**Background**

A restaurant operator runs its own fleet of service machines and pays for their repairs. It needs a wheeled humanoid service robot with a touchscreen. The robot greets guests, shows menus, leads parties to their tables and carries small things such as drinks or towels. It needn't gesture. 120 are wanted each year. This is a mid-priced product: cost matters, but so does the look at the door.

**Goals**

- Read as a standing person, 1,400 to 1,800 mm tall.
- Carry 5 kg on a tray 750 to 1,000 mm above the floor.
- Hold the screen's centre 1,000 to 1,300 mm up, with at least 20° of tilt and 20° of turn, both set by hand.
- Travel at 1 m/s on the level, and find its way among moving chairs and feet.
- Run 8 hours between charges on a 24 V system, drawing 55 W on average.
- Let one technician change the battery, the wheels and their drives with the body left on.

**Constraints**

- At most 700 mm deep and 650 mm wide, with the screen in any position. It must turn round on the spot in a 900 mm aisle.
- At most 55 kg empty.
- Cross 8 mm door sills and ramps of 1 in 12, and stand on such a ramp without power.
- Stop within 0.8 m from full speed on a dry, level floor, when the emergency stop is pressed or power fails. Stop before any fall of 150 mm or more.
- One person must be able to wheel a dead robot away.
- Indoor floors, damp-mopped daily. Nothing may be fixed to the floor.
- The operator's standard monitor must fit: 440 × 285 × 35 mm, 3.4 kg, 12 V, VESA 75 with four M4 threads.

---

## What the floor asks of the wheels

I size for 49 kg empty and 54 kg loaded, or 528 N.

- **Ramp of 1 in 12:** 528 × sin 4.8° = 44 N. On two wheels of 150 mm that is 44 × 0.075 / 2 = 1.65 N m each.
- **Sill of 8 mm:** about 155 N of push, an estimate to be tested.
- **Hard sideways push:** the whole 528 N may come onto one wheel.

## Choices that fix the layout

| Question | Chosen | Rejected, and why |
|---|---|---|
| Drive axle | In the middle, with four casters | 150 mm further back: the hand tips, 312 ahead and 189 out, swing at 500 mm. The 1,000 mm circle won't fit a 900 mm aisle |
| Drive wheels | Sprung | Bolted rigidly beside four rigid casters, they lose their load in a dip |
| Structure | Steel column inside loose shells | Load-bearing nylon skirt: it may come out 8 mm long or 10 mm short, and would move tray and screen |
| Tray load | Steel rails from the column | Hollow nylon arms, which swell and would pull on the shoulders |
| Main sensor | Lidar scanning at 177 mm | Lidar on the head: it looks over chairs and feet |

## Wheels that press harder when they push

Load on the drive wheels gives grip, but it comes off the casters that keep the robot upright. So each wheel hangs on a trailing arm whose pivot lies 64 mm ahead of the axle and 43 mm above the floor. Thrust then adds 43 / 64 = 0.67 of itself to the wheel's load.

The spring's 29 N gives 29 × 118 / 64 = 53 N at the wheel. The drive's own weight brings that to about 85 N. At a friction of 0.6, the two tyres can push 2 × 0.6 × 85 / (1 − 0.6 × 0.67) = 171 N.

A 90 W, 3,000 rpm motor gives 0.286 N m. Through 20:1 at 90% that is 5.1 N m at 150 rpm, against 1.65 on the ramp. The 8 N m peak gives 2 × 8 / 0.075 = 213 N, so grip sets the limit.

A spring-applied brake of 0.12 N m on each motor holds 2.4 N m at the wheel. That is 64 N of braking. Stronger brakes would gain little: at a friction of 0.6 the tyres skid at 2 × 0.6 × 85 / (1 + 0.6 × 0.67) = 73 N.

Two sealed 6002 bearings carry each wheel, so the gearhead passes mainly torque. The dished rim puts the tyre's middle 5.5 mm outside the outer bearing's middle. With 528 N on one tyre that bearing takes 528 × 14.5 / 9 = 850 N, well under its static rating of about 2,850 N.

Polyurethane buffers end the stroke. The upper one is only 3 mm away at the wheel, so the tyre props a robot that is pushed sideways.

A steel skid, 12 mm above the floor, meets higher sills before the casters do.

## A column inside shells that swell

The column is 40 × 40 × 1.5 steel tube on four pillars. The robot goes over at about 77 N at the shoulder (estimate). At the cable port at z 226 that is 77 × 954 = 73 N m, or about 46 N/mm² with the hole taken off. S235 yields at 235.

The upright shells are fixed at one level each: the skirt at its hem, the torso at its back, the head at its floor. The skirt's top slides inside the torso's waist.

## Tray, hands and screen

Two 20 × 20 × 1.5 steel rails reach forward from the waist. With the payload at the tray's front edge, it and the screen put 49 × 0.242 + 33 × 0.213 = 19 N m on them at the front waist screws, or roughly 29 N/mm² through the holed section. With the payload beside a cuff, 128 mm off the middle, one rail takes 49 × (0.5 + 128 / 80) = 103 N of it. That about triples the stress there, which S235 still bears. The hands are screwed to the tray through slots, which let the forearms grow lengthwise. Growth in height has no slot and is left to the arms' own give. The force that this puts on shoulders and tray must be worked out before release; if it is too much, the back plate must give the shoulder brackets upright play.

A rubber mat, 4 mm thick, is glued to the tray. Its holes take the heads of eight screws, up to 3.3 mm high, on which a glass would otherwise tilt.

The monitor stands on an aluminium post, with its centre at about 1,210 mm. That leaves 185 mm over the mat; with the centre at 1,150 it would be 125, too low for a tall glass. Much higher, the monitor would hide the face. Nested steel channels with nylon washers give the two hand-set axes. The monitor's weight asks at most 33 N × 0.044 m = 1.5 N m of the tilt friction.

## Making 120 a year

Injection moulds for shells this large can't be paid back at 120 a year. Thermoformed halves would leave long seams. Rotational moulding gives a seamless hollow shell from a simple mould, but it scatters in size, hence the sliding joints. Openings are routed afterwards.

| Pieces | Material | Process |
|---|---|---|
| Skirt, torso, arms, head shell | PA6, 4 mm (head 3) | Rotational moulding, routed, painted |
| Hatch door and surround; face window | ABS; acrylic | Thermoforming |
| Head cover, bezel, collar, hinge | PA12 | Nylon powder printing |
| Bottom plate, deck, drive carriers and plates, caster supports, screen mount | Steel S235 | Laser cut, folded where needed |
| Tray plate, cuffs, sensor and shoulder brackets | Aluminium 5052-H32 | Laser cut, folded where needed |
| Column, tray frame | Steel S235 | Sawn tube and laser-cut plate, welded |
| Post | Aluminium 6063-T6, foot 6061-T6 | Sawn tube on a laser-cut foot, welded |
| Wheel shafts, pivot pins | Steel C45 | Turned |
| Housings, rims, rods, pillars | Aluminium 6061-T6 | Turned |
| Pivot and hem blocks | Aluminium 6061-T6 | Sawn, drilled |
| Ear rings; ear caps | Acrylic; ABS | Turned |

Gear motors, tyres, casters, battery, lidar, computers, switchgear and locks are bought.

## Seeing, stopping and wiring

Two distance sensors under the tray look 35° down and meet the floor 1.29 m ahead of the front casters. Stopping takes about 0.74 m, including 0.1 s of delay. A depth camera looks for sills and table tops.

One stop button is at the back, 930 mm up. The other is on the skirt's front, 650 mm up, since a person whom the robot runs up to can't reach round it. Each has two contacts, in series with the other button's. One opens the drive contactor's coil circuit, the other the drivers' enable inputs. Either lets the brakes fall in.

The brakes need a friction of 0.5, so a wet floor lengthens the stop. Down a ramp, full speed would need about 2 m, so the controller keeps to 0.5 m/s there. On a wet ramp it may not stop at all. So the controller needs a wet-floor setting, which isn't in the model yet: switched on by the staff before they mop, it is to hold the robot to 0.5 m/s, and off ramps, until the floor is dry. Even at a friction of 0.1 the tyres then brake with 2 × 0.1 × 85 / (1 + 0.1 × 0.67) = 16 N, which stops it on the level in about 0.5 m.

Steps down of less than 130 mm are left to the depth camera and, at a creep, two floor sensors. At a slant a front caster reaches the edge before those sensors do, so whoever maps a site bars the floor along every such step in the robot's map.

The leads of head, screen and rear stop button climb inside the column, whose openings are bushed. The door's leads hang in a loop. The screen's leads run in the open with slack for both axes.

## Assembly and repair

1. Fit casters, battery, deck and column to the bottom plate, then the electrics on the column.
2. Lower the skirt; add tray frame, tray and post.
3. Lower the torso; fit arms, tray mat, screen, collar and head.
4. Put in drives and lidar from below.

With the robot on blocks and its body on, a drive comes out after six screws, the lidar after two and a caster after four. The leads and brake cables of drives and lidar are first undone through the hatch. The battery lifts out through the rear hatch. A latching lever behind the hatch lifts both brakes by cable, without current.

## Check against the brief

| Target | Verdict |
|---|---|
| Height | Met: 1,600 mm |
| Depth, width | Met: about 605 mm with the screen fully tilted and turned; 575 mm |
| 900 mm aisle | Met: circle of about 815 mm at worst |
| Mass | Met: sum of the pieces about 49 kg |
| Tray | Missed: 874 mm high; rails carry 5 kg, but 82 × 256 × 185 mm has room for only 3.9 litres of drinks |
| Screen | Met: centre at about 1,210 mm; 25° tilt, 24° turn; VESA 75. Friction to be tested |
| 1 m/s | Met: π × 0.15 × 150 / 60 = 1.18 m/s |
| Finding its way | To be tested |
| 8 hours, 55 W | To be tested: 480 Wh / 55 W = 8.7 h, but the electronics alone are rated near 48 W, and the brakes take 10 W while rolling. That makes 58 W before the motors' share, so a power budget must settle how far to dim the screen or enlarge the battery |
| Ramp | Met when dry: each wheel has 5.1 N m to climb and 2.4 to hold, 1.65 needed; at a friction of 0.6 the tyres hold at least 73 N, 44 needed. Facing down, it slides below 0.31, so the tyres' rubber must be proved on a damp ramp |
| 8 mm sill | To be tested: 171 N against about 155 |
| Stop in 0.8 m | To be tested, since the margin is thin: 64 N / (54 kg + 3 for the spinning rotors) = 1.12 m/s², so 0.62 m; 0.1 s of delay brings it to 0.74 m |
| Falls of 150 mm | To be tested |
| Wheeling away | To be tested: the lever frees both brakes, but the push that turns the gearheads isn't known |
| Repair with the body on | Met for the battery. To be tested for wheels and drives: one technician needs a jack to get 49 kg onto blocks; the jack must also hold it upright |
| Damp floors | To be tested: the wheel bearings are sealed, but the chassis is open below |
| Nothing fixed to the floor | Met: it charges by a plug in its back and steers by lidar |
| Mid price | Not costed: bought parts, shells and assembly must be priced for 120 a year before release |

These weak spots can't stay as they are:

- About 34 N sideways at the shoulder lifts two casters, and the robot rocks onto a tyre. Since 77 N throws it over that tyre, drive wheels and casters must both go further out under a wider hem; how far, within 650 mm, needs a sum and a tipping test.
- There is no bumper or rear sensor, so the robot never travels backward. A contact strip in front must open the same circuits as the stop buttons. It has to follow the wider hem, so its run, fixing and lead are worked out with that.
- Between post foot, cuffs and front edge, the tray has only about 82 × 256 mm free, which is one row of glasses. The tray must go further forward; how far the aisle lets it, with hands, cuffs and rails, has to be worked out.

The model below has none of these changes yet. Next:

1. Redraw hem, drive wheels, casters and tray, and add the contact strip; release waits.
2. Test tipping, speeds, stops, falls, sill, damp floors and ramp, screen friction, finding its way, wheeling away and jack; release waits.
3. Measure a day's power, also before release, since it may call for a larger battery.
4. Work out the force of the arms' growth, add the wet-floor setting and price the robot, all before release.

design.py (build123d, millimetres) builds the pieces and their assembly, and ends with product, the parts list, where each made piece names the folder of its shop programs. Its other words: bodies: what moves as one, the first standing still; joins: how the copies of a body hold; joints: a tree, each at 0 in the pose drawn; holds_by: the pair that keeps a setting, or hand, or load; stops: copies that meet at the end of a range; couples: gears, screws, belts and cables; rolls: how it runs on the floor; springs: their two ends; cables: drawn only; order: each copy with the way it comes from, and how far; show: about six seconds of the product at work; along: threaded on before the wire is fixed; in_place: wound, tied or threaded where it sits; carries: the load of its use; yearly: how many are made in a year; spec: the ratings, loads, sizes and flows of such a product; drives: what moves each axis; tools: tool points with their payload; unit: two parts of one bought reducer or screw; tolerances: datums, sizes and fits that matter, by piece. Part 1 of 4:

FILE: design.py
"""Wheeled humanoid greeter and waiter robot with a touchscreen. x is forward, y to its left, z up."""

import functools
import math

from build123d import *


# ---------------------------------------------------------------- skin
# Rows of an upright shell: z, back x, front x, half width, fullness behind, fullness ahead (2 is an ellipse), x of the widest line.
SKIRT_ROWS = [
    (26, -227, 229, 271, 2.9, 2.9, 2), (35, -235, 238, 279, 2.9, 2.9, 2), (52, -241, 245, 285, 2.9, 2.9, 1),
    (75, -243, 246, 287, 2.9, 2.9, 0), (110, -241, 243, 283, 2.9, 2.9, -1), (200, -231, 228, 266, 3, 2.8, -3),
    (300, -218, 212, 245, 3, 2.8, -5), (490, -192, 175, 206, 3, 2.7, -10), (630, -167, 143, 173, 3, 2.6, -13),
    (770, -137, 102, 138, 2.8, 2.5, -16), (840, -117, 81, 118, 2.7, 2.5, -18), (874, -104, 70, 108, 2.6, 2.5, -19),
]
TORSO_ROWS = [
    (882, -102, 67, 109, 2.6, 2.5, -19), (890, -104, 69, 112, 2.6, 2.5, -19), (903, -105, 70, 113, 2.6, 2.5, -19),
    (935, -104, 70, 113, 2.6, 2.5, -19), (950, -101, 70, 111, 2.6, 2.5, -19), (961, -93, 73, 103, 2.6, 2.5, -19),
    (985, -95, 94, 112, 3, 2.5, -19), (1010, -95, 114, 123, 3.5, 2.5, -19), (1040, -94, 129, 133, 4, 2.5, -19),
    (1068, -92, 140, 137, 4.2, 2.5, -19), (1096, -91, 143, 140, 4.2, 2.5, -19), (1125, -91, 136, 147, 4, 2.4, -19),
    (1153, -91, 120, 156, 3.6, 2.3, -19), (1182, -91, 97, 160, 3.2, 2.2, -19), (1208, -89, 70, 160, 2.7, 2.3, -19),
    (1225, -83, 53, 158, 2.3, 2.4, -19), (1237, -77, 44, 135, 2.1, 2.3, -19), (1246, -71, 37, 72, 2, 2, -19),
    (1255, -66, 30, 50, 2, 2, -19), (1272, -63, 25, 44, 2, 2, -19), (1312, -63, 25, 44, 2, 2, -19),
]
HEAD_ROWS = [
    (1315, -67, 31, 49, 2, 2, -19), (1324, -81, 64, 68, 2, 2, -19), (1339, -98, 86, 86, 2, 2, -19),
    (1367, -123, 103, 105, 2, 2, -19), (1396, -137, 110, 116, 2, 2, -19), (1424, -142, 112, 120, 2, 2, -19),
    (1455, -144, 111, 122, 2, 2, -19), (1482, -142, 109, 121, 2, 2, -19), (1510, -137, 104, 116, 2, 2, -19),
    (1539, -124, 91, 102, 2, 2, -19), (1560, -110, 72, 84, 2, 2, -19), (1574, -98, 55, 63, 2, 2, -19),
    (1581, -90, 35, 51, 2, 2, -19), (1591, -72, 23, 39, 2, 2, -19), (1598, -46, 4, 21, 2, 2, -19), (1600, -28, -11, 8, 2, 2, -19),
]
COLLAR_ROWS = [(1232, -76, 52, 69, 2, 2, -19), (1255, -75, 56, 65, 2, 2, -19), (1275, -74, 55, 58, 2, 2, -19), (1292, -72, 48, 53, 2, 2, -19)]
# Rows of the left arm, from shoulder to fingertip: x and z of its back, x and z of its front, width inward, width outward.
ARM_ROWS = [
    (-19, 1237, 1, 1237, 15, 11), (-38, 1233, 21, 1233, 34, 28), (-54, 1220, 36, 1220, 45, 46), (-61, 1195, 43, 1195, 48, 57),
    (-59, 1150, 42, 1150, 42, 55), (-53, 1085, 37, 1085, 35, 50), (-49, 1015, 33, 1015, 30, 45), (-46, 945, 32, 962, 32, 41),
    (-41, 897, 37, 942, 34, 37), (-19, 868, 46, 933, 35, 35), (18, 860, 60, 929, 34, 34), (66, 865, 84, 925, 31, 31),
    (118, 871, 120, 920, 28, 28), (200, 871, 200, 920, 26, 26), (266, 871, 266, 920, 25, 25), (286, 880, 286, 921, 22, 22),
    (302, 887, 302, 917, 17, 17), (309, 893, 309, 912, 11, 11), (312, 899, 312, 906, 4, 4),
]
ARM_MID_Y, ARM_TOP, ARM_SPLAY = 160, 1235, 0.075  # the arm's middle at the shoulder, and how far it runs out for each mm down
SHELL_WALL, COVER_WALL, GLUE = 4, 3, 0.1
HEM_Z, WAIST_Z, NECK_Z, HEAD_Z = SKIRT_ROWS[0][0], TORSO_ROWS[0][0], TORSO_ROWS[-1][0], HEAD_ROWS[0][0]
SPINE_X, SHOULDER_Y, NECK_D = -19, 143, 88
# Each nylon shell is fixed at one level only, and has its size once it has taken up the room's moisture. The skirt stands on the
# bottom plate and its spigot slides in the torso's waist band: it may come out 8 longer or 10 shorter than the frame
SKIRT_TOP, SPIGOT_TOP = SKIRT_ROWS[-1][0], WAIST_Z + 10
SPIGOT_X, SPIGOT, SPIGOT_PLAY, SPIGOT_LIP = -17.5, (77, 100, 170, 62), 1.5, 8  # half depth, half width, flank and corner radius
HEM_SCREWS_X, HEM_SCREW_Z = (-33, 155), 44
HEM_SLEEVE, HEM_PROUD, HEM_BLOCK, HEM_BLOCK_PITCH = (7, 5.3, 30), 2.5, (28, 12, 26), 14

SLOT_X, SLOT_LEAN, SLOT_FLOOR, SLOT_ROOF, SLOT_DRAFT, SLOT_LIP = 79, 11, 160, 198, 1.5, 7  # the slot's back at its roof, and how much further back its floor runs
HATCH_Z, HATCH_PROUD, SURROUND_T, SURROUND_EDGE, COUNTERSINK = 438, 6.1, 6, 3, 9
SURROUND, DOORWAY, DOOR = (292, 308, 32), (256, 272, 26), (254, 270, 25)  # width, height, corner
SEAL, SKIRT_OPENING = ((252, 268, 24), (240, 256, 18)), (238, 252, 20)
HATCH_SCREWS = [(0, 145), (129, 137), (137, 0), (129, -137), (0, -145), (-129, -137), (-137, 0), (-129, 137)]
HATCH_HINGE_Z, HATCH_HINGE_OUT, HATCH_SWING, HATCH_LOCK_Z, LOCK_HOLE = 302, 10.3, 183, 541, 16.3
RECESS_W, RECESS_H, RECESS_X, RECESS_Z, RECESS_OPENING = 150, 44, -188, 420, (134, 30, 11)
SOCKET_Z, STOP_Z, FRONT_STOP_Z = 210, 930, 650
POWER_KEY_Y, POWER_KEY_D, GAUGE_Y, GAUGE = 48, 16, -18, (78, 24, 8)  # black in the dark window
PANEL_X, PANEL_Z, PANEL_W, PANEL_H, PANEL_T = -82, 1112, 200, 146, 1.5
BACK_OPENING, MAGNET_PITCH, TORSO_PITCH = (160, 110, 15), (180, 124), (110, 128)
GRILLE_Y, SPEAKER_Z = 46, 760
EAR_X, EAR_Y, EAR_Z, EAR_D, EAR_H, EAR_CAP_D, EAR_CAP_H = -28, 104, 1452, 90, 30, 58, 12
NAPE_X, NAPE_Z, NAPE_LEAN, HEAD_LOCK_UP = -105, 1450, 4, 75
NAPE_OPENING = (140, 172, 55)
FACE_X, BEZEL_X, WINDOW_T = 50, 41, 2
NOSE_X, NOSE_Z, NOSE = 102, 1425, (14, 26)  # the middle and the half axes of the swelling in the window
BEZEL_EDGE = [(58, 1610), (60, 1460), (65, 1368), (82, 1336), (112, 1305)]
FACE_Z, FACE_BORE, FACE_PLATE, FACE_PITCH = 1445, 152, (170, 204, 70), (120, 132)
DISPLAY_PITCH, CAMERA_UP, CAMERA_PITCH, LENS_D, MICROPHONE_UP, LEAD_HOLE = (118, 50), 49, (30, 0), 14, -49, 10

# ---------------------------------------------------------------- tray and screen
TRAY_X, TRAY_Z, TRAY_DEEP, TRAY_WIDE, TRAY_T, TRAY_LIP, SHEET_T = 200, 870, 156, 432, 2.5, 11, 2
EYE_X, EYE_DIP, EYE_DOWN, EYE, EYE_PITCH, EYE_SCREWS = 250, 35, 16, (56, 18, 14), (40, 0), [(265, 15), (265, -15)]  # the depth camera under the tray
DROP_AT, DROP_SPLAY, DROP_DOWN, DROP, DROP_PITCH, DROP_SCREWS = (240, 76), 12, 10, (32, 12, 12), (22, 0), [(15, 8), (15, -8)]  # the two drop sensors beside it
CUFF_Y, CUFF_TOP, CUFF_SCREWS = 154, 923, [(-55, 138), (55, 138)]
MAT_X, MAT = 237, (80, 254, 4)  # between post foot, cuffs and front edge
HAND_SCREWS_X, HAND_Z, HAND_FLANGE = (150, 240), 871, (11, 1)  # from below, into the hand's lowest line
POST_X, POST_TOP, POST_DEEP, POST_WIDE = 160, 1274, 30, 50
POST_SCREWS_X, TRAY_SCREW_X = (POST_X - 26, POST_X + 26), 255
MOUNT_Z, MOUNT_H, MOUNT_T, MOUNT_PITCH = 1200, 64, 2.5, (20, 30)
SWIVEL_X, SWIVEL, LUG_W, LUG_BACK = 186.5, 12, 30, 6
TILT_X, TILT_Z, TILT, TILT_RANGE, ARC_R = 209, 1224, 6, (-5, 20), 36
KNUCKLE_X, KNUCKLE_HALF, WASHER_T = 197, 44, 1.6
SCREEN_BACK, SCREEN_UP, SCREEN_W, SCREEN_H, SCREEN_T = 23, -18, 440, 285, 35
VESA = 75  # VESA MIS-D 75, four M4

# ---------------------------------------------------------------- chassis and drives
FLOOR_T, BASE_T, PLATE_T, PLATE_HALF, HEM_OPENING, OVAL_FLANK, OVAL_CORNER = 6, 5, 4, (226, 270), (218, 262, 700, 140), 700, 150
UNDER_Z = HEM_Z - FLOOR_T
FRONT_CASTER, REAR_CASTER, CASTER_H, CASTER_D, CASTER_TRAIL, CASTER_PITCH = (160, 148), (-148, 168), 82, 63, 16, 44
CASTER_ROOM = CASTER_TRAIL + CASTER_D / 2 + 3
BRIDGE_W, LEG_OFFSET, BRIDGE_PITCH, BRACKET_FOOT_Y, BRACKET_SCREWS_Y = 64, 55, (46, 184), 43, (52, 72)
SKID, SKID_T, SKID_SCREWS = [(200, 60), (231, 60), (244, 30)], 8, [(211, -36), (211, 0), (211, 36)]  # the corners of its left half
FLOOR_SENSOR_AT, FLOOR_SENSOR_D, FLOOR_SENSOR_L = (203, 76), 12, 45
AXLE_Z, WHEEL_D, WHEEL_W, RIM_D, RIM_WEB, HUB_L, WHEEL_Y = 75, 150, 32, 126, 8, 18, 204
GEARHEAD_Y, GEARHEAD_PCD, PILOT_D, RATIO = WHEEL_Y - 36, 52, 40, 20
HOUSING_Y, HOUSING_L, HOUSING_D, FLANGE_D, FLANGE_T = GEARHEAD_Y + PLATE_T, 52, 42, 64, 8
SHAFT_Y, SHAFT_L, SHAFT_D, SOCKET_D, SOCKET_L, KEY_Y, KEY_L = GEARHEAD_Y + 8, 69.5, 15, 22, 21, WHEEL_Y + WHEEL_W, 14
BEARING_Y, BEARING_D, BEARING_W, SPACER_L = GEARHEAD_Y + 33, 32, 9, 9  # two 6002 bearings side by side
BRAKE_Y, BRAKE_D, BRAKE_L, BRAKE_ARM, BRAKE_SWING = GEARHEAD_Y - 133, 52, 22, 32, 20
PIVOT_X, PIVOT_Z, PIVOT_D, PIVOT_COLLAR, PIVOT_SPIGOT, PIVOT_PLAY = 64, 43, 16, (26, 4), (14, 3.5), 0.4
BUSH_D, BUSH_L, BUSH_FLANGE, PIVOT_BLOCK, PIVOT_BLOCK_L, PIVOT_PITCH = 18, 17, (24, 1), 40, 44, (29, 30)
PIVOT_Y = GEARHEAD_Y - PIVOT_COLLAR[1] - BUSH_FLANGE[1] - PIVOT_BLOCK_L / 2
ROD_X, ROD_Y, ROD_D, ROD_HOLE, SEAT_W, TAP_DEPTH = -54, 188, 10, 13, 32, 16
BUMP, DROOP, BUFFER_D, BUFFER_H, CUP_D, CUP_T, CUP_SPIGOT = 6, 19, 18, 8, 25, 3, 19  # the stroke up and down at the buffers
SPRING_L, SPRING_FREE, SPRING_D, SPRING_WIRE, SPRING_COILS = 42, 72, 24, 1.8, 10
SPRING_Z = UNDER_Z + BUFFER_H + DROOP + PLATE_T
CUP_Z, CUP_L, ROD_L = SPRING_Z + SPRING_L, SPRING_L - BUMP - BUFFER_H, SPRING_Z + SPRING_L + CUP_T - UNDER_Z
SWING = [round(math.degrees(math.atan(stroke / (PIVOT_X - ROD_X + BUFFER_D / 2))), 1) for stroke in (-DROOP, BUMP)]
BAY_X, BAY_Y, BAY_LAP, HUB_NOTCH, MOTOR_SLOT, TONGUE_SCREW_Y = (-80, 88), (110, 240), 18, (36, 253), 76, 16  # the opening by which a drive drops out
PILLARS_X, PILLAR_PITCH, PILLAR_D, LOWER_PILLAR = -7, (118, 84), 16, 137  # the front pair stands clear of the brakes' lugs, which swing forward as the wheels rise
MIDDLE_Z, DECK_X, DECK_HALF, WELL_X, WELL_HALF = HEM_Z + LOWER_PILLAR + PLATE_T, (-178, 64), 198, -98, 92
LIDAR_X, LIDAR_Z, LIDAR_PITCH, LIDAR_FOOT, LIDAR_WINDOW = 150, 144, 40, [(80, 22), (80, -22)], ((96, 190), 78)
COLUMN, TUBE_WALL, COLUMN_TOP, NECK_PITCH, HEAD_SCREWS_Z = 40, 1.5, 1420, (28, 60), (1376, 1402)
RAIL, RAIL_Y, RAIL_FROM, RAIL_TO, CROSS_X, WAIST_SCREWS_X, WAIST_DOWEL_X = 20, 40, -72, 270, 220, (-60, 36), -36
RAIL_Z = TRAY_Z - TRAY_T - RAIL / 2
SHOULDER_X, SHOULDER_Z, SHOULDER_BORE, TONGUE_H, TONGUE_SCREWS_Y = -8, 1152, 76, 40, (36, 58)
SHOULDER_SCREWS = [(-17, SHOULDER_Z + 11), (-17, SHOULDER_Z - 11), (13, SHOULDER_Z)]
COLUMN_BACK = SPINE_X - COLUMN / 2

# ---------------------------------------------------------------- electrics
BOARD_Z, BOARD, BOARD_PITCH, BOARD_T, STANDOFF = 400, (130, 90), (120, 80), 1.6, 12
CARRIER_Z, CARRIER, CARRIER_SCREWS_Z = 352, (166, 196, 6), (275, 430)
DRIVER_AT, DRIVER, DRIVER_PITCH = (-122, 143), (100, 80, 34), (72, 70)
CONVERTER_AT, CONVERTER, CONVERTER_PITCH = (45, 300), (66, 80, 30), (0, 70)  # y and z on the carrier
COMPUTER_AT, COMPUTER, COMPUTER_PITCH = (0, 122), (122, 106, 44), (112, 76)
FIXING_EAR, FIXING_T = 10, 2  # the bought units are screwed down by an ear at each end
BATTERY_X, BATTERY, STRAP_W, THIN_T = -150, (90, 170, 130), 25, 1.5
MOTOR_HOLE, GROMMET_D, EARTH_AT = (-80, 74), 26, (-88, -14)
RELEASE_Y, RELEASE_Z, RELEASE_BASE, RELEASE_PITCH, RELEASE_SWING = -98, 495, (30, 64, 36), (0, 48), 30  # the brakes' release lever behind the hatch
BOWDEN_AT, BOWDEN_HOLE, BOWDEN_D = (30, 32), 12, 4
DIN_Z, SCREEN_LEAD_Z, SCREEN_LEADS = 520, 910, [(8, 4.5, 2), (7, -4.5, 2), (3, 0, -6)]  # each lead's diameter, y and height
COLUMN_PORTS = [((0, -1, 0), 262), ((0, -1, 0), 310), ((1, 0, 0), SCREEN_LEAD_Z), ((-1, 0, 0), 985), ((0, 1, 0), 226), ((-1, 0, 0), 466)]
COLUMN_NUTS = ([((-1, 0, 0), y, DIN_Z) for y in (-10, 10)] + [((1, 0, 0), 0, SPEAKER_Z + z) for z in (-22, 22)]
               + [((-1, 0, 0), 0, z) for z in (*CARRIER_SCREWS_Z, *HEAD_SCREWS_Z)] + [((1, 0, 0), 0, RELEASE_Z + side * RELEASE_PITCH[1] / 2) for side in (1, -1)])
RIVET_NUT = {4: (6, 11), 5: (7, 12), 6: (9, 14)}  # hole and length, by thread
CLINCH_NUT = {3: (4.2, 6.3, 1.5), 4: (5.4, 7.9, 2), 5: (6.4, 8.7, 2)}  # hole, body and height, by thread

SIDES = (1, -1)
UP, DOWN, AHEAD, ASTERN = (0, 0, 1), (0, 0, -1), (1, 0, 0), (-1, 0, 0)
BASE = (Align.CENTER, Align.CENTER, Align.MIN)
HANG = (Align.CENTER, Align.CENTER, Align.MAX)
NAPE = Pos(NAPE_X, 0, NAPE_Z) * Rot(0, -NAPE_LEAN, 0)
SCREEN = Pos(TILT_X, 0, TILT_Z) * Rot(0, -TILT, 0)


# ================================================================ helpers
def grid(pitch, centre=(0, 0)):
    """The corners of a rectangular hole pattern; two holes if one pitch is 0."""
    return list(dict.fromkeys((centre[0] + a * pitch[0] / 2, centre[1] + b * pitch[1] / 2) for a in SIDES for b in SIDES))


def ring(radius, count, start=0):
    return [(radius * math.cos(math.radians(start + 360 * k / count)), radius * math.sin(math.radians(start + 360 * k / count))) for k in range(count)]


def facing(point, way):
    """A place whose z points that way: for a screw, from the work to its head."""
    return Plane(point, x_dir=AHEAD if abs(Vector(way).Z) > 0.9 else Vector(UP).cross(Vector(way)), z_dir=way).location


def outward(side, y, x=0, z=AXLE_Z):
    """A place on a cross axis, with its z pointing out of that side of the robot and its x up."""
    return Plane((x, side * y, z), x_dir=UP, z_dir=(0, side, 0)).location


def block(x, y, z):
    return Solid.make_box(x[1] - x[0], y[1] - y[0], z[1] - z[0], Plane((x[0], y[0], z[0])))


def blend(rows, step, span):
    """Rows at even steps, on smooth curves through the given ones."""
    steps = [span(a, b) for a, b in zip(rows, rows[1:])]
    rates = [[(v - u) / h for u, v in zip(a, b)] for a, b, h in zip(rows, rows[1:], steps)]
    slopes = [rates[0], *([2 * p * q / (p + q) if p * q > 0 else 0 for p, q in zip(a, b)] for a, b in zip(rates, rates[1:])), rates[-1]]
    fine, count = [], 3 * round(sum(steps) / step)
    for i in range(count + 1):
        s, k = i * sum(steps) / count, 0
        while k < len(steps) - 1 and s > steps[k]:
            s, k = s - steps[k], k + 1
        t, h = s / steps[k], steps[k]
        fine.append([(1 + 2 * t) * (1 - t) ** 2 * a + t * (1 - t) ** 2 * h * p + t * t * (3 - 2 * t) * b + t * t * (t - 1) * h * q
                     for a, b, p, q in zip(rows[k], rows[k + 1], slopes[k], slopes[k + 1])])
    for _ in range(4):
        fine[1:-1] = [[(u + 2 * v + w) / 4 for u, v, w in zip(*three)] for three in zip(fine, fine[1:], fine[2:])]
    return fine[::3]


def oval(angle, fullness):
    c, s = math.cos(angle), math.sin(angle)
    r = (abs(c) ** fullness + abs(s) ** fullness) ** (-1 / fullness)
    return r * c, r * s


def upright_net(rows, step, count):
    """Level rings of points on an upright shell."""
    net = []
    for z, back, front, half, behind, ahead, mid in blend(rows, step, lambda a, b: math.hypot(b[0] - a[0], max(abs(b[k] - a[k]) for k in (1, 2, 3)))):
        points = [oval(2 * math.pi * k / count, ahead if math.cos(2 * math.pi * k / count) > 0 else behind) for k in range(count)]
        net.append([Vector(mid + u * (front - mid if u > 0 else mid - back), v * half, z) for u, v in points])
    return net


def arm_mid(z):
    return ARM_MID_Y + (ARM_TOP - z) * ARM_SPLAY


def arm_net(step=11, count=24):
    """Rings of points along the left arm."""
    net = []
    for bx, bz, fx, fz, inner, outer in blend(ARM_ROWS, step, lambda a, b: max(math.dist(a[:2], b[:2]), math.dist(a[2:4], b[2:4]), abs(a[5] - b[5]))):
        points = [oval(math.pi / 2 - 2 * math.pi * k / count, 2.3) for k in range(count)]
        spots = [(bx + (u + 1) * (fx - bx) / 2, v * (outer if v > 0 else inner), bz + (u + 1) * (fz - bz) / 2) for u, v in points]
        net.append([Vector(x, arm_mid(z) + y, z) for x, y, z in spots])
    return net


def lofted(net, wall=0, crease=0):
    """The smooth solid through a net, or the one that lies a wall further in (further out, if negative)."""
    wires = []
    for i, points in enumerate(net):
        before, after, half = net[max(i - 1, 0)], net[min(i + 1, len(net) - 1)], len(points) // 2
        moves = [(after[k] - before[k]).cross(points[(k + 1) % len(points)] - points[k - 1]).normalized() * wall for k in range(len(points))]
        if i in (0, len(net) - 1):  # the two end rings stay flat
            square = (points[half // 2] - points[0]).cross(points[half] - points[0]).normalized()
            mean = sum(m.dot(square) for m in moves) / len(moves)
            moves = [m + square * (mean - m.dot(square)) for m in moves]
        loop = [p + m for p, m in zip(points + points[:1], moves + moves[:1])]
        ways = [(loop[1] - loop[-2]) / 2, (loop[half + 1] - loop[half - 1]) / 2]
        lean = (loop[half] - loop[0]) * crease  # a trace of a crease at both seams keeps the rings of a bent limb in step
        halves = (loop[:half + 1], [ways[0] + lean, ways[1] + lean]), (loop[half:], [ways[1] - lean, ways[0] - lean])
        wires.append(Wire([Edge.make_spline(p, w, parameters=list(range(half + 1)), scale=False) for p, w in halves]))
    return Solid.make_loft(wires)


def seat(skin, y, z, way):
    """The plane that touches a skin at y, z on its front (AHEAD) or back (ASTERN); its z points out, its y up."""
    point, normal = max(skin.find_intersection_points(Axis((SPINE_X, y, z), way)), key=lambda hit: hit[0].dot(Vector(way)))
    return Plane(facing(point, normal * math.copysign(1, normal.dot(Vector(way)))))


def full_oval(half_x, half_y, flank=OVAL_FLANK, corner=OVAL_CORNER):
    """A full oval of eight arcs."""
    x, y = half_x, half_y
    for _ in range(30):  # where the four flanks would meet
        x, y = half_x - flank + math.sqrt(flank ** 2 - y ** 2), half_y - flank + math.sqrt(flank ** 2 - x ** 2)
    tips = [(x, -y), (x, y), (-x, y), (-x, -y)]
    with BuildSketch() as sketch:
        with BuildLine():
            for a, b in zip(tips, tips[1:] + tips[:1]):
                RadiusArc(a, b, -flank)
        make_face()
        fillet(sketch.vertices(), corner)
    return sketch.sketch


def strip(corners, t, radius=None):
    """The section of a sheet that is folded at the corners of its middle line."""
    line = [Vector(p) for p in corners]
    normals = [Vector(UP).cross((b - a).normalized()) * (t / 2) for a, b in zip(line, line[1:])]
    shifts = [normals[0], *((a + b) / (1 + a.dot(b) / a.dot(a)) for a, b in zip(normals, normals[1:])), normals[-1]]
    with BuildSketch() as sketch:
        Polygon(*(p - s for p, s in zip(line, shifts)), *[p + s for p, s in zip(line, shifts)][::-1], align=None)
        for p, shift, a, b in zip(line[1:], shifts[1:], normals, normals[1:]):
            inside = shift * math.copysign(1, a.cross(b).Z)
            fillet(sketch.vertices().sort_by_distance(p + inside)[0], radius or t)
            fillet(sketch.vertices().sort_by_distance(p - inside)[0], (radius or t) + t)
    return sketch.sketch


def turned(*profile):
    """A solid of revolution about z, from its (radius, z) corners."""
    with BuildPart() as part:
        with BuildSketch(Plane.XZ):
            Polygon(*profile, align=None)
        revolve(axis=Axis.Z)
    return part.part


def tapped_hole(d, pitch, depth):
    """What drill and tap take out below z = 0."""
    core, floor = (d - pitch) / 2, -depth - 4 * pitch
    return turned((0, 0), (0, floor - 0.6 * core), (core, floor), (core, -depth), (d / 2, -depth), (d / 2, 0))


def upright_opening(x, z, size):
    with BuildSketch(Plane.YZ.offset(x)) as opening:
        with Locations((0, z)):
            RectangleRounded(*size)
    return opening.sketch


def hatch_bar(across, height, corner):
    """A rounded bar that reaches out through the back of the skirt."""
    with BuildPart() as bar:
        extrude(upright_opening(-100, HATCH_Z, (across, height, corner)), 200, dir=ASTERN)
    return bar.part


# ================================================================ skin
@functools.cache
def skirt_bell(wall=0):
    return lofted(upright_net(SKIRT_ROWS, 18, 32), wall)


def waist_oval(more=0):
    """The outline of the skirt's spigot, or one that much larger all round."""
    return Pos(SPIGOT_X, 0) * full_oval(*(v + more for v in SPIGOT))


@functools.cache
def skirt_body(wall=0):
    """The skirt as it leaves the mould, with its lidar slot and spigot; with a wall, the room inside it."""
    flare = 200 * math.tan(math.radians(SLOT_DRAFT))
    with BuildPart() as body:
        add(skirt_bell(wall))
        if wall:
            add(block((-400, 400), (-400, 400), (HEM_Z + wall, SKIRT_TOP - wall)), mode=Mode.INTERSECT)
        with BuildSketch(Plane.XZ) as slot:
            Polygon((SLOT_X - SLOT_LEAN - 4 * wall / 3, SLOT_FLOOR - wall), (SLOT_X + 200, SLOT_FLOOR - wall - flare),
                    (SLOT_X + 200, SLOT_ROOF + wall + flare), (SLOT_X - 3 * wall / 4, SLOT_ROOF + wall), align=None)
            fillet(slot.vertices().sort_by(Axis.X)[:2], 6 + wall)
        extrude(amount=320, both=True, mode=Mode.SUBTRACT)
        lips = [e for e in body.edges().filter_by(GeomType.BSPLINE) if all(SLOT_FLOOR - 15 < v.Z < SLOT_ROOF + 15 for v in e.vertices())]
        fillet(lips, SLOT_LIP - wall)
        fillet(body.faces().filter_by(Plane.XY).sort_by(Axis.Z)[-1].edges(), 6 - wall)
        extrude(Pos(0, 0, SKIRT_TOP - wall) * waist_oval(-wall), SPIGOT_TOP - SKIRT_TOP, dir=UP)
        fillet(body.faces().filter_by(Plane.XY).sort_by(Axis.Z)[-2].inner_wires()[0].edges(), 2.5 + wall)
        fillet(body.faces().filter_by(Plane.XY).sort_by(Axis.Z)[-1].edges(), 7 - wall)
    return body.part


@functools.cache
def hatch_seats():
    return [seat(skirt_bell(), y, HATCH_Z + z, ASTERN) for y, z in HATCH_SCREWS]


@functools.cache
def grille_holes():
    pattern = [(0, 0), *ring(9, 6), *ring(18, 12)]
    return [at * Pos(*p) for at in (seat(skirt_bell(), side * GRILLE_Y, SPEAKER_Z, AHEAD).location for side in SIDES) for p in pattern]


def socket_seat():
    return seat(skirt_bell(), 0, SOCKET_Z, ASTERN)


def front_stop_seat():
    return seat(skirt_bell(), 0, FRONT_STOP_Z, AHEAD)


@functools.cache
def hem_screws():
    """Level places on the skin, square to the hem."""
    hits = [max(skirt_bell().find_intersection_points(Axis((x, 0, HEM_SCREW_Z), (0, 1, 0))), key=lambda hit: hit[0].Y) for x in HEM_SCREWS_X]
    return [facing((point.X, side * point.Y, HEM_SCREW_Z), (normal.X / normal.Y, side, 0)) for point, normal in hits for side in SIDES]


def hem_blocks():
    """The foot of each block's outer face, with z up and y toward the middle."""
    return [at * Pos(0, HEM_Z - HEM_SCREW_Z, HEM_PROUD - HEM_SLEEVE[2]) * Rot(-90, 0, 0) for at in hem_screws()]


def waist_screws():
    return [(x, side * RAIL_Y) for x in WAIST_SCREWS_X for side in SIDES]


def casters():
    return [(x, side * y) for x, y in (FRONT_CASTER, REAR_CASTER) for side in SIDES]


def hem_opening():
    """The chassis passes this; four bays let the casters swing."""
    with BuildSketch() as opening:
        add(full_oval(*HEM_OPENING))
        with Locations(*casters()):
            Circle(CASTER_ROOM)
    return opening.sketch


def rail_notches():
    with BuildSketch() as notches:
        with Locations(*[(72, side * RAIL_Y) for side in SIDES]):
            SlotOverall(90, RAIL + 3)
    return notches.sketch


LIDAR_BORE, SOCKET_HOLE, LIGHT_LEAD, NOTCH_Z = 78, 19.5, (SLOT_X - 3, 240, 188), RAIL_Z - RAIL / 2 - 14


def skirt_holes():
    return [(LIDAR_BORE, [facing((LIDAR_X, 0, SLOT_FLOOR - 7), DOWN)]), (HEM_SLEEVE[0] + 0.3, hem_screws()),
            (RIVET_NUT[4][0], [s.location for s in hatch_seats()]), (6, [facing(LIGHT_LEAD, AHEAD)]),
            (SOCKET_HOLE, [socket_seat().location]), (STOP_HOLE, [front_stop_seat().location]), (3, grille_holes())]


def make_skirt():
    with BuildPart() as skirt:
        add(skirt_body())
        add(skirt_body(SHELL_WALL), mode=Mode.SUBTRACT)
        extrude(Pos(0, 0, HEM_Z - 1) * hem_opening(), SHELL_WALL + 2, dir=UP, mode=Mode.SUBTRACT)
        extrude(Pos(0, 0, SPIGOT_TOP) * waist_oval(-SPIGOT_LIP), SHELL_WALL + 1, both=True, mode=Mode.SUBTRACT)
        extrude(Pos(0, 0, NOTCH_Z) * rail_notches(), SPIGOT_TOP - NOTCH_Z + 1, dir=UP, mode=Mode.SUBTRACT)
        add(hatch_bar(*SKIRT_OPENING), mode=Mode.SUBTRACT)
        add([at * Solid.make_cylinder(d / 2, 12, Plane.XY.offset(-9)) for d, places in skirt_holes() for at in places], mode=Mode.SUBTRACT)
    return skirt.part


@functools.cache
def torso_body(wall=0):
    """The torso as it leaves the mould: flat pads at the shoulders, a recess for the back panel."""
    with BuildPart() as body:
        add(lofted(upright_net(TORSO_ROWS, 8, 40), wall))
        add(block((-300, 300), (wall - SHOULDER_Y, SHOULDER_Y - wall), (WAIST_Z + (wall or -1), NECK_Z - (wall or -1))), mode=Mode.INTERSECT)
        fillet(body.faces().filter_by(Plane.XY).sort_by(Axis.Z)[0].edges(), 6 - wall)
        with BuildSketch(Plane.YZ.offset(PANEL_X + wall)):
            with Locations((0, PANEL_Z)):
                RectangleRounded(PANEL_W + 2 + 1.2 * wall, PANEL_H + 2 + 1.2 * wall, 7 + 0.6 * wall)
        extrude(amount=-30, taper=-28, mode=Mode.SUBTRACT)
    return body.part


NECK_BORE, STOP_HOLE = 76, 22.3  # 22.3 is the panel hole of IEC 60947-5-1


def lead_slit():
    """The end of the slit by which the screen's leads enter their hole as the torso comes down"""
    with BuildSketch(Plane.XY.offset(SCREEN_LEAD_Z - GROMMET_D / 2 + 3)) as slit:
        with Locations((SPIGOT_X + SPIGOT[0] + 6, 0)):
            SlotOverall(34, 10)
    return slit.sketch


def torso_screws():
    return [facing((PANEL_X, y, z), ASTERN) for y, z in grid(TORSO_PITCH, (0, PANEL_Z))]


def countersunk_hole():
    return turned((0, -8), (2.25, -8), (2.25, 2.25 - COUNTERSINK / 2), (COUNTERSINK / 2 + 0.5, 0.5), (0, 0.5))


def make_torso():
    """It hangs on the column by four screws under the back panel, and is free at waist and neck."""
    with BuildPart() as torso:
        add(torso_body())
        add(torso_body(SHELL_WALL), mode=Mode.SUBTRACT)
        extrude(upright_opening(PANEL_X, PANEL_Z, BACK_OPENING), SHELL_WALL + 1, both=True, mode=Mode.SUBTRACT)
        extrude(Pos(0, 0, WAIST_Z) * waist_oval(SPIGOT_PLAY), SHELL_WALL + 1, both=True, mode=Mode.SUBTRACT)
        extrude(lead_slit(), SCREEN_LEAD_Z - WAIST_Z, dir=DOWN, mode=Mode.SUBTRACT)
        add([at * Solid.make_cylinder(d / 2, 4 + depth, Plane.XY.offset(-2 - depth)) for d, depth, places in torso_holes() for at in places], mode=Mode.SUBTRACT)
        with Locations(*torso_screws()):
            add(countersunk_hole(), mode=Mode.SUBTRACT)
    return torso.part


def torso_holes():
    """Diameter, depth and places."""
    return [(NECK_BORE, SHELL_WALL, [Pos(SPINE_X, 0, NECK_Z)]), (SHOULDER_BORE, 3 * SHELL_WALL, [outward(side, SHOULDER_Y, SHOULDER_X, SHOULDER_Z) for side in SIDES]),
            (10.1, SHELL_WALL, [facing((PANEL_X, y, z), ASTERN) for y, z in grid(MAGNET_PITCH, (0, PANEL_Z))]),
            (STOP_HOLE, SHELL_WALL, [stop_seat().location]), (GROMMET_D, SHELL_WALL, [lead_seat().location])]


def stop_seat():
    return seat(torso_body(), 0, STOP_Z, ASTERN)


def lead_seat():
    return seat(torso_body(), 0, SCREEN_LEAD_Z, AHEAD)


@functools.cache
def arm_body(wall=0):
    with BuildPart() as body:
        add(lofted(arm_net(), wall, crease=0.0002))
        add(block((-200, 400), (SHOULDER_Y + wall, 300), (800, 1300)), mode=Mode.INTERSECT)
    return body.part


def hand_screws(side):
    return [(x, side * round(arm_mid(HAND_Z), 1)) for x in HAND_SCREWS_X]


def arm_holes(side):
    return [(RIVET_NUT[6][0], [facing((x, side * SHOULDER_Y, z), (0, -side, 0)) for x, z in SHOULDER_SCREWS]),
            (RIVET_NUT[5][0], [facing((x, y, HAND_Z), DOWN) for x, y in hand_screws(side)])]


@functools.cache
def make_left_arm():
    with BuildPart() as arm:
        add(arm_body())
        add(arm_body(SHELL_WALL), mode=Mode.SUBTRACT)
        for d, places in arm_holes(1):
            with Locations(*places):
                Cylinder(d / 2, 12, mode=Mode.SUBTRACT)
    return arm.part


def make_right_arm():
    with BuildPart() as arm:
        add(make_left_arm())
        mirror(about=Plane.XZ, mode=Mode.REPLACE)
    return arm.part


def make_back_panel():
    with BuildPart() as panel:
        with BuildSketch():
            RectangleRounded(PANEL_W, PANEL_H, 6)
            with Locations((0, 39)):
                SlotOverall(32, 4, mode=Mode.SUBTRACT)  # takes a key or a fingernail, to pull it off its magnets
        extrude(amount=PANEL_T)
    return panel.part


# ---------------------------------------------------------------- hatch
def hatch_hinge():
    """x is the hinge's axis, y runs up the skirt and z out of it."""
    return seat(skirt_bell(), 0, HATCH_HINGE_Z, ASTERN).offset(HATCH_HINGE_OUT)


def hatch_lock_seat():
    return seat(skirt_bell(), 0, HATCH_LOCK_Z, ASTERN).offset(HATCH_PROUD)


def skirt_layer(inner, outer, outline):
    """What lies between two heights above the skirt, within an outline."""
    return (skirt_bell(-outer) & hatch_bar(*outline)) - skirt_bell(-inner)


def hatch_screws():
    return [s.offset(HATCH_PROUD).location for s in hatch_seats()]


def make_hatch_surround():
    with BuildPart() as surround:
        add(skirt_layer(HATCH_PROUD - SURROUND_T, HATCH_PROUD, SURROUND))
        add(hatch_bar(*DOORWAY), mode=Mode.SUBTRACT)
        edges = [e for half in surround.faces().filter_by(GeomType.BSPLINE).sort_by(Axis.X)[:2] for e in half.edges() if abs(e.center().Y) > 1]
        fillet([e for e in edges if abs(e.center().Y) > DOORWAY[0] / 2 + 1 or abs(e.center().Z - HATCH_Z) > DOORWAY[1] / 2 + 1], SURROUND_EDGE)
        with Locations(*hatch_screws()):
            add(countersunk_hole(), mode=Mode.SUBTRACT)
    return surround.part


def door_form(wall=0):
    """What lies under the door's face, with the recess for its window; with a wall, what lies under its back."""
    depth, sill = 42, 21
    with BuildPart() as recess:
        with BuildSketch(Plane.YZ.offset(RECESS_X + wall)):
            with Locations((0, RECESS_Z + wall / 6)):
                RectangleRounded(RECESS_W + 1.9 * wall, RECESS_H + 1.5 * wall, 3 + wall)
        with BuildSketch(Plane.YZ.offset(RECESS_X + wall - depth)):
            with Locations((0, RECESS_Z + wall / 6 + 1.5 - sill / 2)):
                RectangleRounded(RECESS_W + 1.9 * wall + 6, RECESS_H + 1.5 * wall + 3 + sill, 6 + wall)
        loft()
    with BuildPart() as form:
        add(skirt_bell(wall - HATCH_PROUD) & hatch_bar(DOOR[0] + 60, DOOR[1] + 60, 5))
        add(recess.part, mode=Mode.SUBTRACT)
        fillet([e for e in form.edges(Select.NEW) if e.center().X < RECESS_X - 5], 5 - wall)
    return form.part


def recess_floor():
    return Plane(facing((RECESS_X, 0, RECESS_Z), ASTERN))


def make_hatch_door():
    with BuildPart() as door:
        add((door_form() & hatch_bar(*DOOR)) - door_form(COVER_WALL))
        with BuildSketch(recess_floor()):
            RectangleRounded(*RECESS_OPENING)
        extrude(amount=5, both=True, mode=Mode.SUBTRACT)
        with Locations(hatch_lock_seat()):
            Hole(LOCK_HOLE / 2, 5)
        with Locations(*[hatch_hinge().location * at for at in leaf_pegs()]):
            Hole(PEG_D / 2 + 0.15, 5)
    return door.part


def make_hatch_seal():
    """Foam, 5 thick when free; the shut door squeezes it by a third."""
    return skirt_layer(0.02, HATCH_PROUD - COVER_WALL, SEAL[0]) - hatch_bar(*SEAL[1])


KNUCKLE_D, LEAF_W, BLOCK_W, HINGE_PIN = 8, 20, 33, (3, 80)
LEAF_FOOT, LEAF_REACH, PEG_D, PEG_PITCH = (44, 15), 20, 4, (30, 0)


def leaf_pegs():
    return [Pos(x, y, HATCH_PROUD + GLUE - HATCH_HINGE_OUT) for x, y in grid(PEG_PITCH, (0, LEAF_REACH - LEAF_FOOT[1] / 2))]


def hinge_half(width, reach, bore):
    """A knuckle about x, with a foot that is glued on."""
    foot = HATCH_PROUD + GLUE - HATCH_HINGE_OUT
    with BuildPart() as half:
        with BuildSketch(Plane.YZ):
            Circle(KNUCKLE_D / 2)
            Polygon((math.copysign(1.2, reach), foot), (reach, foot), (reach, foot + 2), (0, 1), (0, foot + 1), align=None)
            Circle(bore / 2, mode=Mode.SUBTRACT)
        extrude(amount=width / 2, both=True)
    return half.part


def make_hinge_block():
    return hinge_half(BLOCK_W, -12, HINGE_PIN[0] + 0.25)


def make_hinge_leaf():
    """The pin is fast in it and turns in both blocks, which keeps the door square; two pegs place it on the door.
    The open door hangs down against the skirt, so that nothing levers on the hinge."""
    with BuildPart() as leaf:
        add(hinge_half(LEAF_W, LEAF_REACH - 2, HINGE_PIN[0] + 0.2))
        with BuildSketch(Plane.XY.offset(HATCH_PROUD + GLUE - HATCH_HINGE_OUT)):
            with Locations((0, LEAF_REACH - LEAF_FOOT[1] / 2)):
                RectangleRounded(*LEAF_FOOT, 3)
        extrude(amount=2)
        with Locations(*leaf_pegs()):
            Cylinder(PEG_D / 2, COVER_WALL, align=HANG)
    return leaf.part


def make_hatch_window():
    with BuildPart() as window:
        with BuildSketch():
            RectangleRounded(RECESS_W - 1, RECESS_H - 1, 3)
            with Locations((-POWER_KEY_Y, 0)):
                Circle(POWER_KEY_D / 2 + 0.15, mode=Mode.SUBTRACT)
        extrude(amount=WINDOW_T)
    return window.part


LOCK_DEPTH, CAM_W, CAM_T, CAM_SQUARE = 25, 18, 2.5, 6.3


def make_hatch_cam():
    """Cranked, so that its tongue turns close behind the skirt's wall."""
    tongue = LOCK_DEPTH + CAM_T / 2 - HATCH_PROUD - SHELL_WALL - 0.5
    with BuildPart() as cam:
        extrude(Plane.YZ * strip([(-8, CAM_T / 2), (15, CAM_T / 2), (15, tongue), (33, tongue)], CAM_T), CAM_W / 2, both=True)
        ends = cam.edges().filter_by(Axis.Z).group_by(Axis.Y)
        fillet(ends[0] + ends[-1], 5)
        Box(CAM_SQUARE, CAM_SQUARE, 3 * CAM_T, mode=Mode.SUBTRACT)
    return cam.part


def make_head_cam():
    with BuildPart() as cam:
        with BuildSketch():
            with Locations((0, 6.5)):
                RectangleRounded(CAM_W, 27, 5)
            Rectangle(CAM_SQUARE, CAM_SQUARE, mode=Mode.SUBTRACT)
        extrude(amount=CAM_T)
    return cam.part


def make_hem_block():
    """It stands on the bottom plate inside the hem, and takes a screw from the side."""
    wide, deep, high = HEM_BLOCK
    with BuildPart() as hem:
        Box(wide, deep, high, align=(Align.CENTER, Align.MIN, Align.MIN))
        with Locations(*hem_block_holes()[:2]):
            add(tapped_hole(5, 0.8, HEM_TAP_DEPTH), mode=Mode.SUBTRACT)
        with Locations(hem_block_holes()[2]):
            Hole(2.5)
    return hem.part


HEM_TAP_DEPTH = 13


def hem_block_holes():
    return [*(facing((side * HEM_BLOCK_PITCH / 2, HEM_BLOCK[1] / 2, 0), DOWN) for side in SIDES), facing((0, 0, HEM_SCREW_Z - HEM_Z), (0, -1, 0))]


# ---------------------------------------------------------------- head
@functools.cache
def head_body(wall=0):
    return lofted(upright_net(HEAD_ROWS, 11, 24), wall)


def ahead_of(x):
    return block((x, 300), (-200, 200), (1250, 1650))

def ahead_of_nape(x):
    return NAPE * block((x, 400), (-200, 200), (-250, 250))


def ear_seats():
    return [outward(side, EAR_Y, EAR_X, EAR_Z) for side in SIDES]


def head_lock_seat():
    return Plane(NAPE * facing((-21.5, 0, HEAD_LOCK_UP), ASTERN))


def face_seat(x=FACE_X):
    return facing((x, 0, FACE_Z), AHEAD)


EAR_LEAD, NECK_HOLE = (-14, 0), 55  # the neck's hole centres on the column's corners


@functools.cache
def head_blank(wall=0):
    """The head as it leaves the mould: flat at face and nape, with a recess for each ear."""
    with BuildPart() as recess:
        Cone(EAR_D / 2 + 0.4 + wall, EAR_D / 2 + 1 + wall, 30, align=BASE)
        fillet(recess.edges().sort_by(Axis.Z)[0], 1.5 + wall)
    with BuildPart() as body:
        add((head_body(wall) & ahead_of_nape(wall)) & block((-300, FACE_X - wall), (-200, 200), (HEAD_Z + (wall or -1), 1650)))
        with Locations(*[s * Pos(0, 0, -wall) * Rot(0, 0, 90) for s in ear_seats()]):
            add(recess.part, mode=Mode.SUBTRACT)
        fillet([e for e in body.edges(Select.NEW).filter_by(GeomType.BSPLINE) if abs(e.center().Y) > EAR_Y], 4 - wall)
    return body.part


def face_screws():
    return [face_seat() * Pos(*p) for p in grid(FACE_PITCH)]


def head_holes():
    neck = facing((SPINE_X, 0, HEAD_Z), DOWN)
    return [(11, [s * Pos(*EAR_LEAD) for s in ear_seats()]), (RIVET_NUT[4][0], face_screws() + ear_seats()),
            (NECK_HOLE, [neck]), (4.5, [neck * Pos(*p) for p in grid(NECK_PITCH)])]


def make_head_shell():
    with BuildPart() as shell:
        add(head_blank())
        add(head_blank(COVER_WALL), mode=Mode.SUBTRACT)
        extrude(upright_opening(NAPE_X, NAPE_Z, NAPE_OPENING), 11, both=True, mode=Mode.SUBTRACT)
        with BuildSketch(face_seat()):
            Circle(FACE_BORE / 2)
        extrude(amount=5, both=True, mode=Mode.SUBTRACT)
        add([at * Solid.make_cylinder(d / 2, 7, Plane.XY.offset(-5)) for d, places in head_holes() for at in places], mode=Mode.SUBTRACT)
    return shell.part


def make_head_cover():
    """It hooks behind the shell's flange at the bottom, two ribs centre it, and the lock holds its top."""
    side, sill = NAPE_OPENING[0] / 2 - 0.3, 0.3 - NAPE_OPENING[1] / 2
    with BuildPart() as cover:
        add((head_body() - ahead_of_nape(0)) - head_body(COVER_WALL))
        for y, z in (((-12, 12), (sill, sill + 3)), ((side - 3, side), (-15, 15)), ((-side, 3 - side), (-15, 15))):
            add(NAPE * block((-40, 6.3), y, z) & head_body(COVER_WALL / 2))
        add(NAPE * block((COVER_WALL + 0.3, 6.3), (-12, 12), (sill - 4.3, sill + 1)))
        with Locations(head_lock_seat()):
            Cylinder(11, 14, align=HANG)
            Cylinder(10.7, 10, align=BASE, mode=Mode.SUBTRACT)
            Cylinder(LOCK_HOLE / 2, 40, mode=Mode.SUBTRACT)
    return cover.part


SOUND_HOLE = 3


def microphone_seat():
    return seat(head_body(), 0, FACE_Z + MICROPHONE_UP, AHEAD)


def face_form(wall=0):
    """The head with its nose."""
    with BuildPart() as nose:
        with BuildSketch(Plane.XZ):
            Ellipse(NOSE[0] - wall, NOSE[1] - wall)
            split(bisect_by=Plane.YZ, keep=Keep.BOTTOM)
        revolve(axis=Axis.Z)
    return head_body(wall) + Pos(NOSE_X, 0, NOSE_Z) * nose.part


def make_face_window():
    with BuildPart() as window:
        add(face_form() & ahead_of(FACE_X + GLUE))
        add(face_form(WINDOW_T), mode=Mode.SUBTRACT)
        add(microphone_seat().location * Solid.make_cylinder(SOUND_HOLE / 2, 6, Plane.XY.offset(-4)), mode=Mode.SUBTRACT)
    return window.part


def make_face_bezel():
    """A band over the joint of shell and window."""
    with BuildPart() as bezel:
        with BuildSketch(Plane.XZ):
            with BuildLine():
                Spline(*BEZEL_EDGE)
                Polyline(BEZEL_EDGE[-1], (BEZEL_X, BEZEL_EDGE[-1][1]), (BEZEL_X, BEZEL_EDGE[0][1]), BEZEL_EDGE[0])
            make_face()
        extrude(amount=150, both=True)
        add(head_body(-2.2), mode=Mode.INTERSECT)
        add(head_body(-0.2), mode=Mode.SUBTRACT)
    return bezel.part


EAR_ROOM_D, EAR_ROOM_H, EAR_RIM, EAR_STEM_D = 74, 10, 14, 12


def make_ear_ring():
    with BuildPart() as ear:
        with BuildSketch(Plane.XZ):
            Polygon((EAR_ROOM_D / 2, 0), (EAR_D / 2 - 1.5, 0), (EAR_D / 2, 1.5), (EAR_D / 2, EAR_RIM), (EAR_CAP_D / 2 + 4, EAR_H), (EAR_STEM_D / 2 + 0.1, EAR_H),
                    (EAR_STEM_D / 2 + 0.1, EAR_ROOM_H), (EAR_ROOM_D / 2, EAR_ROOM_H), align=None)
        revolve(axis=Axis.Z)
    return ear.part


EAR_STEM_L, EAR_CAP_R, EAR_TAP_DEPTH = EAR_H - 0.2, 50, 12


def make_ear_cap():
    """With a stud in its stem, it screws into the head from outside."""
    crown = EAR_CAP_R - math.sqrt(EAR_CAP_R ** 2 - (EAR_CAP_D / 2) ** 2)
    with BuildPart() as cap:
        with BuildSketch(Plane.XZ):
            with BuildLine():
                Polyline((0, EAR_CAP_H), (0, -EAR_STEM_L), (EAR_STEM_D / 2, -EAR_STEM_L), (EAR_STEM_D / 2, 0), (EAR_CAP_D / 2, 0), (EAR_CAP_D / 2, EAR_CAP_H - crown))
                RadiusArc((EAR_CAP_D / 2, EAR_CAP_H - crown), (0, EAR_CAP_H), -EAR_CAP_R)
            make_face()
        revolve(axis=Axis.Z)
        with Locations(facing((0, 0, -EAR_STEM_L), DOWN)):
            add(tapped_hole(4, 0.7, EAR_TAP_DEPTH), mode=Mode.SUBTRACT)
    return cap.part


def display_screws():
    return grid(DISPLAY_PITCH) + grid(CAMERA_PITCH, (0, CAMERA_UP))


def make_face_plate():
    """Display and camera are screwed to its back, and come out through the nape."""
    with BuildPart() as plate:
        with BuildSketch():
            RectangleRounded(*FACE_PLATE)
            with Locations(*grid(FACE_PITCH)):
                Circle(2.25, mode=Mode.SUBTRACT)
            with Locations(*display_screws()):
                Circle(CLINCH_NUT[3][0] / 2, mode=Mode.SUBTRACT)
            RectangleRounded(102, 64, 3, mode=Mode.SUBTRACT)
            with Locations((0, CAMERA_UP)):
                Circle(LENS_D / 2 + 0.5, mode=Mode.SUBTRACT)
            with Locations((0, MICROPHONE_UP)):
                Circle(LEAD_HOLE / 2, mode=Mode.SUBTRACT)
        extrude(amount=SHEET_T)
    return plate.part


def make_neck_bracket():
    """Screwed to the head's floor from below; its tab is screwed to the column through the nape."""
    t, back, top, wide = MOUNT_T, -COLUMN / 2, HEAD_SCREWS_Z[1] + 10 - HEAD_Z - COVER_WALL, 30
    with BuildPart() as bracket:
        with BuildSketch() as foot:
            Circle(41)
            with Locations((back - 3 * t, 0)):
                RectangleRounded(100, COLUMN + 2, 2, align=(Align.MIN, Align.CENTER), mode=Mode.SUBTRACT)
            fillet(foot.vertices().group_by(Axis.X)[-1], 3)
            with Locations(*grid(NECK_PITCH)):
                Circle(2, mode=Mode.SUBTRACT)
        extrude(amount=t)
        extrude(Plane.XZ * strip([(back - 4 * t, t / 2), (back - t / 2, t / 2), (back - t / 2, top)], t), wide / 2, both=True)
        fillet(bracket.edges().filter_by(Axis.X).group_by(Axis.Z)[-1], 5)
        with BuildSketch(Plane.YZ.offset(back)):
            with Locations(*[(0, z - HEAD_Z - COVER_WALL) for z in HEAD_SCREWS_Z]):
                SlotOverall(8, 5.5, rotation=90)
        extrude(amount=-t, mode=Mode.SUBTRACT)
    return bracket.part


def make_collar():
    """A band round the neck over a flared ring; the glitter is in its paint"""
    net = upright_net(COLLAR_ROWS, 12, 24)
    with BuildPart() as collar:
        add(lofted(net))
        with BuildSketch(Plane.XZ):
            with BuildLine():
                ThreePointArc((-85, 1290), (0, 1288), (70, 1275))
                Polyline((70, 1275), (70, 1300), (-85, 1300), (-85, 1290))
            make_face()
        extrude(amount=90, both=True, mode=Mode.SUBTRACT)
        with Locations((SPINE_X, 0, NECK_Z)):
            Cylinder(NECK_D / 2 + 3.5, 33.5, align=HANG)
        add(lofted(net, COVER_WALL) & block((-200, 200), (-200, 200), (1200, 1274)), mode=Mode.SUBTRACT)
        with Locations((SPINE_X, 0, HEAD_Z)):
            Cylinder(NECK_D / 2 + 2 * GLUE, 60, align=HANG, mode=Mode.SUBTRACT)
        with BuildSketch(Plane.XZ):
            with BuildLine():
                ThreePointArc((-85, 1247), (-19, 1250), (70, 1234))
                Polyline((70, 1234), (70, 1220), (-85, 1220), (-85, 1247))
            make_face()
        extrude(amount=90, both=True, mode=Mode.SUBTRACT)
    return collar.part


# ================================================================ chassis
def bridge_screws():
    return grid(BRIDGE_PITCH, (REAR_CASTER[0], 0))


def bracket_screws():
    return [p for side in SIDES for y in BRACKET_SCREWS_Y for p in grid((BRIDGE_PITCH[0], 0), (FRONT_CASTER[0], side * y))]


def pillars():
    return grid(PILLAR_PITCH, (PILLARS_X, 0))


def rods():
    return both_sides((ROD_X, ROD_Y))


def carrier_screws(side):
    lap = BAY_LAP / 2
    return [*((x, side * y) for x in (BAY_X[0] - lap, BAY_X[1] + lap) for y in (BAY_Y[0] - lap, ROD_Y)), *grid((PILLAR_PITCH[0], 0), (PILLARS_X, side * TONGUE_SCREW_Y))]


def carrier_dowels(side):
    return [(x, side * PIVOT_Y) for x in (BAY_X[0] - BAY_LAP / 2, BAY_X[1] + BAY_LAP / 2)]


def pivot_screws(side):
    return grid(PIVOT_PITCH, (PIVOT_X, side * PIVOT_Y))


def pivot_dowels(side):
    return grid((PIVOT_PITCH[0], 0), (PIVOT_X, side * PIVOT_Y))


def left_and_right(points):
    return points(1) + points(-1)


def hem_block_screws():
    return [hem * at for hem in hem_blocks() for at in hem_block_holes()[:2]]


def strap_slots():
    with BuildSketch() as slots:
        with Locations(*both_sides((0, BATTERY[1] / 2 + 1))):
            SlotOverall(STRAP_W + 5, 5)
    return slots.sketch


def both_sides(point, pitch=None):
    return [p for side in SIDES for p in grid(pitch or (0, 0), (point[0], side * point[1]))]


def patch(x, y):
    """A rectangle between two x and two y."""
    with BuildSketch() as sketch:
        with Locations((sum(x) / 2, sum(y) / 2)):
            Rectangle(abs(x[1] - x[0]), abs(y[1] - y[0]))
    return sketch.sketch


def drive_opening():
    """A bay for each wheel and its suspension, with a notch for the hub, and a slot between them for the motors."""
    with BuildSketch() as opening:
        add(patch((-MOTOR_SLOT / 2, MOTOR_SLOT / 2), (-BAY_Y[1], BAY_Y[1])))
        add(patch((-HUB_NOTCH[0] / 2, HUB_NOTCH[0] / 2), (-HUB_NOTCH[1], HUB_NOTCH[1])))
        add([patch(BAY_X, [side * y for y in BAY_Y]) for side in SIDES])
        fillet(opening.vertices(), 4)
    return opening.sketch


def plate_seats():
    """The holes that are tapped or reamed."""
    return {"M5": bridge_screws() + bracket_screws() + LIDAR_FOOT + left_and_right(carrier_screws), "dowel": left_and_right(carrier_dowels), "sensor": both_sides(FLOOR_SENSOR_AT)}


def make_bottom_plate():
    """Drives and lidar go in and out from below, through its openings; the drive carriers bridge the motors' slot. The window under the rear bridge lets the battery's strap pass."""
    seats = plate_seats()
    with BuildPart() as plate:
        with BuildSketch() as outline:
            add(full_oval(*PLATE_HALF))
            with Locations(*[Pos(x, y) * Rot(0, 0, math.degrees(math.atan2(y / 2, x))) * Pos(CASTER_ROOM, 0) for x, y in casters()]):  # the bays open to the edge
                SlotCenterToCenter(2 * CASTER_ROOM, 2 * CASTER_ROOM, mode=Mode.SUBTRACT)
            fillet([v for v in outline.vertices() if any(CASTER_ROOM + 1 < math.dist((v.X, v.Y), c) < 1.5 * CASTER_ROOM for c in casters())], 5)
            add(drive_opening(), mode=Mode.SUBTRACT)
            with Locations((sum(LIDAR_WINDOW[0]) / 2, 0)):
                RectangleRounded(LIDAR_WINDOW[0][1] - LIDAR_WINDOW[0][0], LIDAR_WINDOW[1], 4, mode=Mode.SUBTRACT)
            with Locations((REAR_CASTER[0], 0)):
                RectangleRounded(STRAP_W + 3, BATTERY[1] + 8, 3, mode=Mode.SUBTRACT)
            for d, points in ((6.6, pillars() + SKID_SCREWS), (5.5, [(at.position.X, at.position.Y) for at in hem_block_screws()]),
                              (5, seats["M5"]), (DOWEL[0], seats["dowel"]), (FLOOR_SENSOR_D, seats["sensor"])):
                with Locations(*points):
                    Circle(d / 2, mode=Mode.SUBTRACT)
        extrude(amount=FLOOR_T)
    return plate.part


def make_nose_skid():
    """It meets any sill that the casters can't climb. It reaches out to the skirt's front, so that the robot, pitching about that edge, falls back."""
    with BuildPart() as skid:
        with BuildSketch() as outline:
            Polygon(*[(x, -y) for x, y in SKID], *SKID[::-1], align=None)
            fillet(outline.vertices(), 8)
            with Locations(*SKID_SCREWS):
                Circle(3, mode=Mode.SUBTRACT)
        extrude(amount=SKID_T)
    return skid.part


def caster_step(y):
    """Up from the bottom plate and out over a caster at y."""
    return [(y - LEG_OFFSET, BASE_T / 2), (y - LEG_OFFSET, CASTER_H - HEM_Z + BASE_T / 2), (y + BRIDGE_W / 2, CASTER_H - HEM_Z + BASE_T / 2)]


def make_caster_bridge():
    """It carries both rear casters. The slots take the battery's strap."""
    step = caster_step(REAR_CASTER[1])
    with BuildPart() as bridge:
        extrude(Plane.YZ * strip([(-y, z) for y, z in step[::-1]] + step, BASE_T), BRIDGE_W / 2, both=True)
        ends = bridge.edges().filter_by(Axis.Z).group_by(Axis.Y)
        fillet(ends[0] + ends[-1], 10)
        extrude(strap_slots(), BASE_T, dir=UP, mode=Mode.SUBTRACT)
        with Locations(*grid(BRIDGE_PITCH)):
            Hole(2.75)
        with Locations(*both_sides((0, REAR_CASTER[1]), (CASTER_PITCH, CASTER_PITCH))):
            Hole(2.5)
    return bridge.part
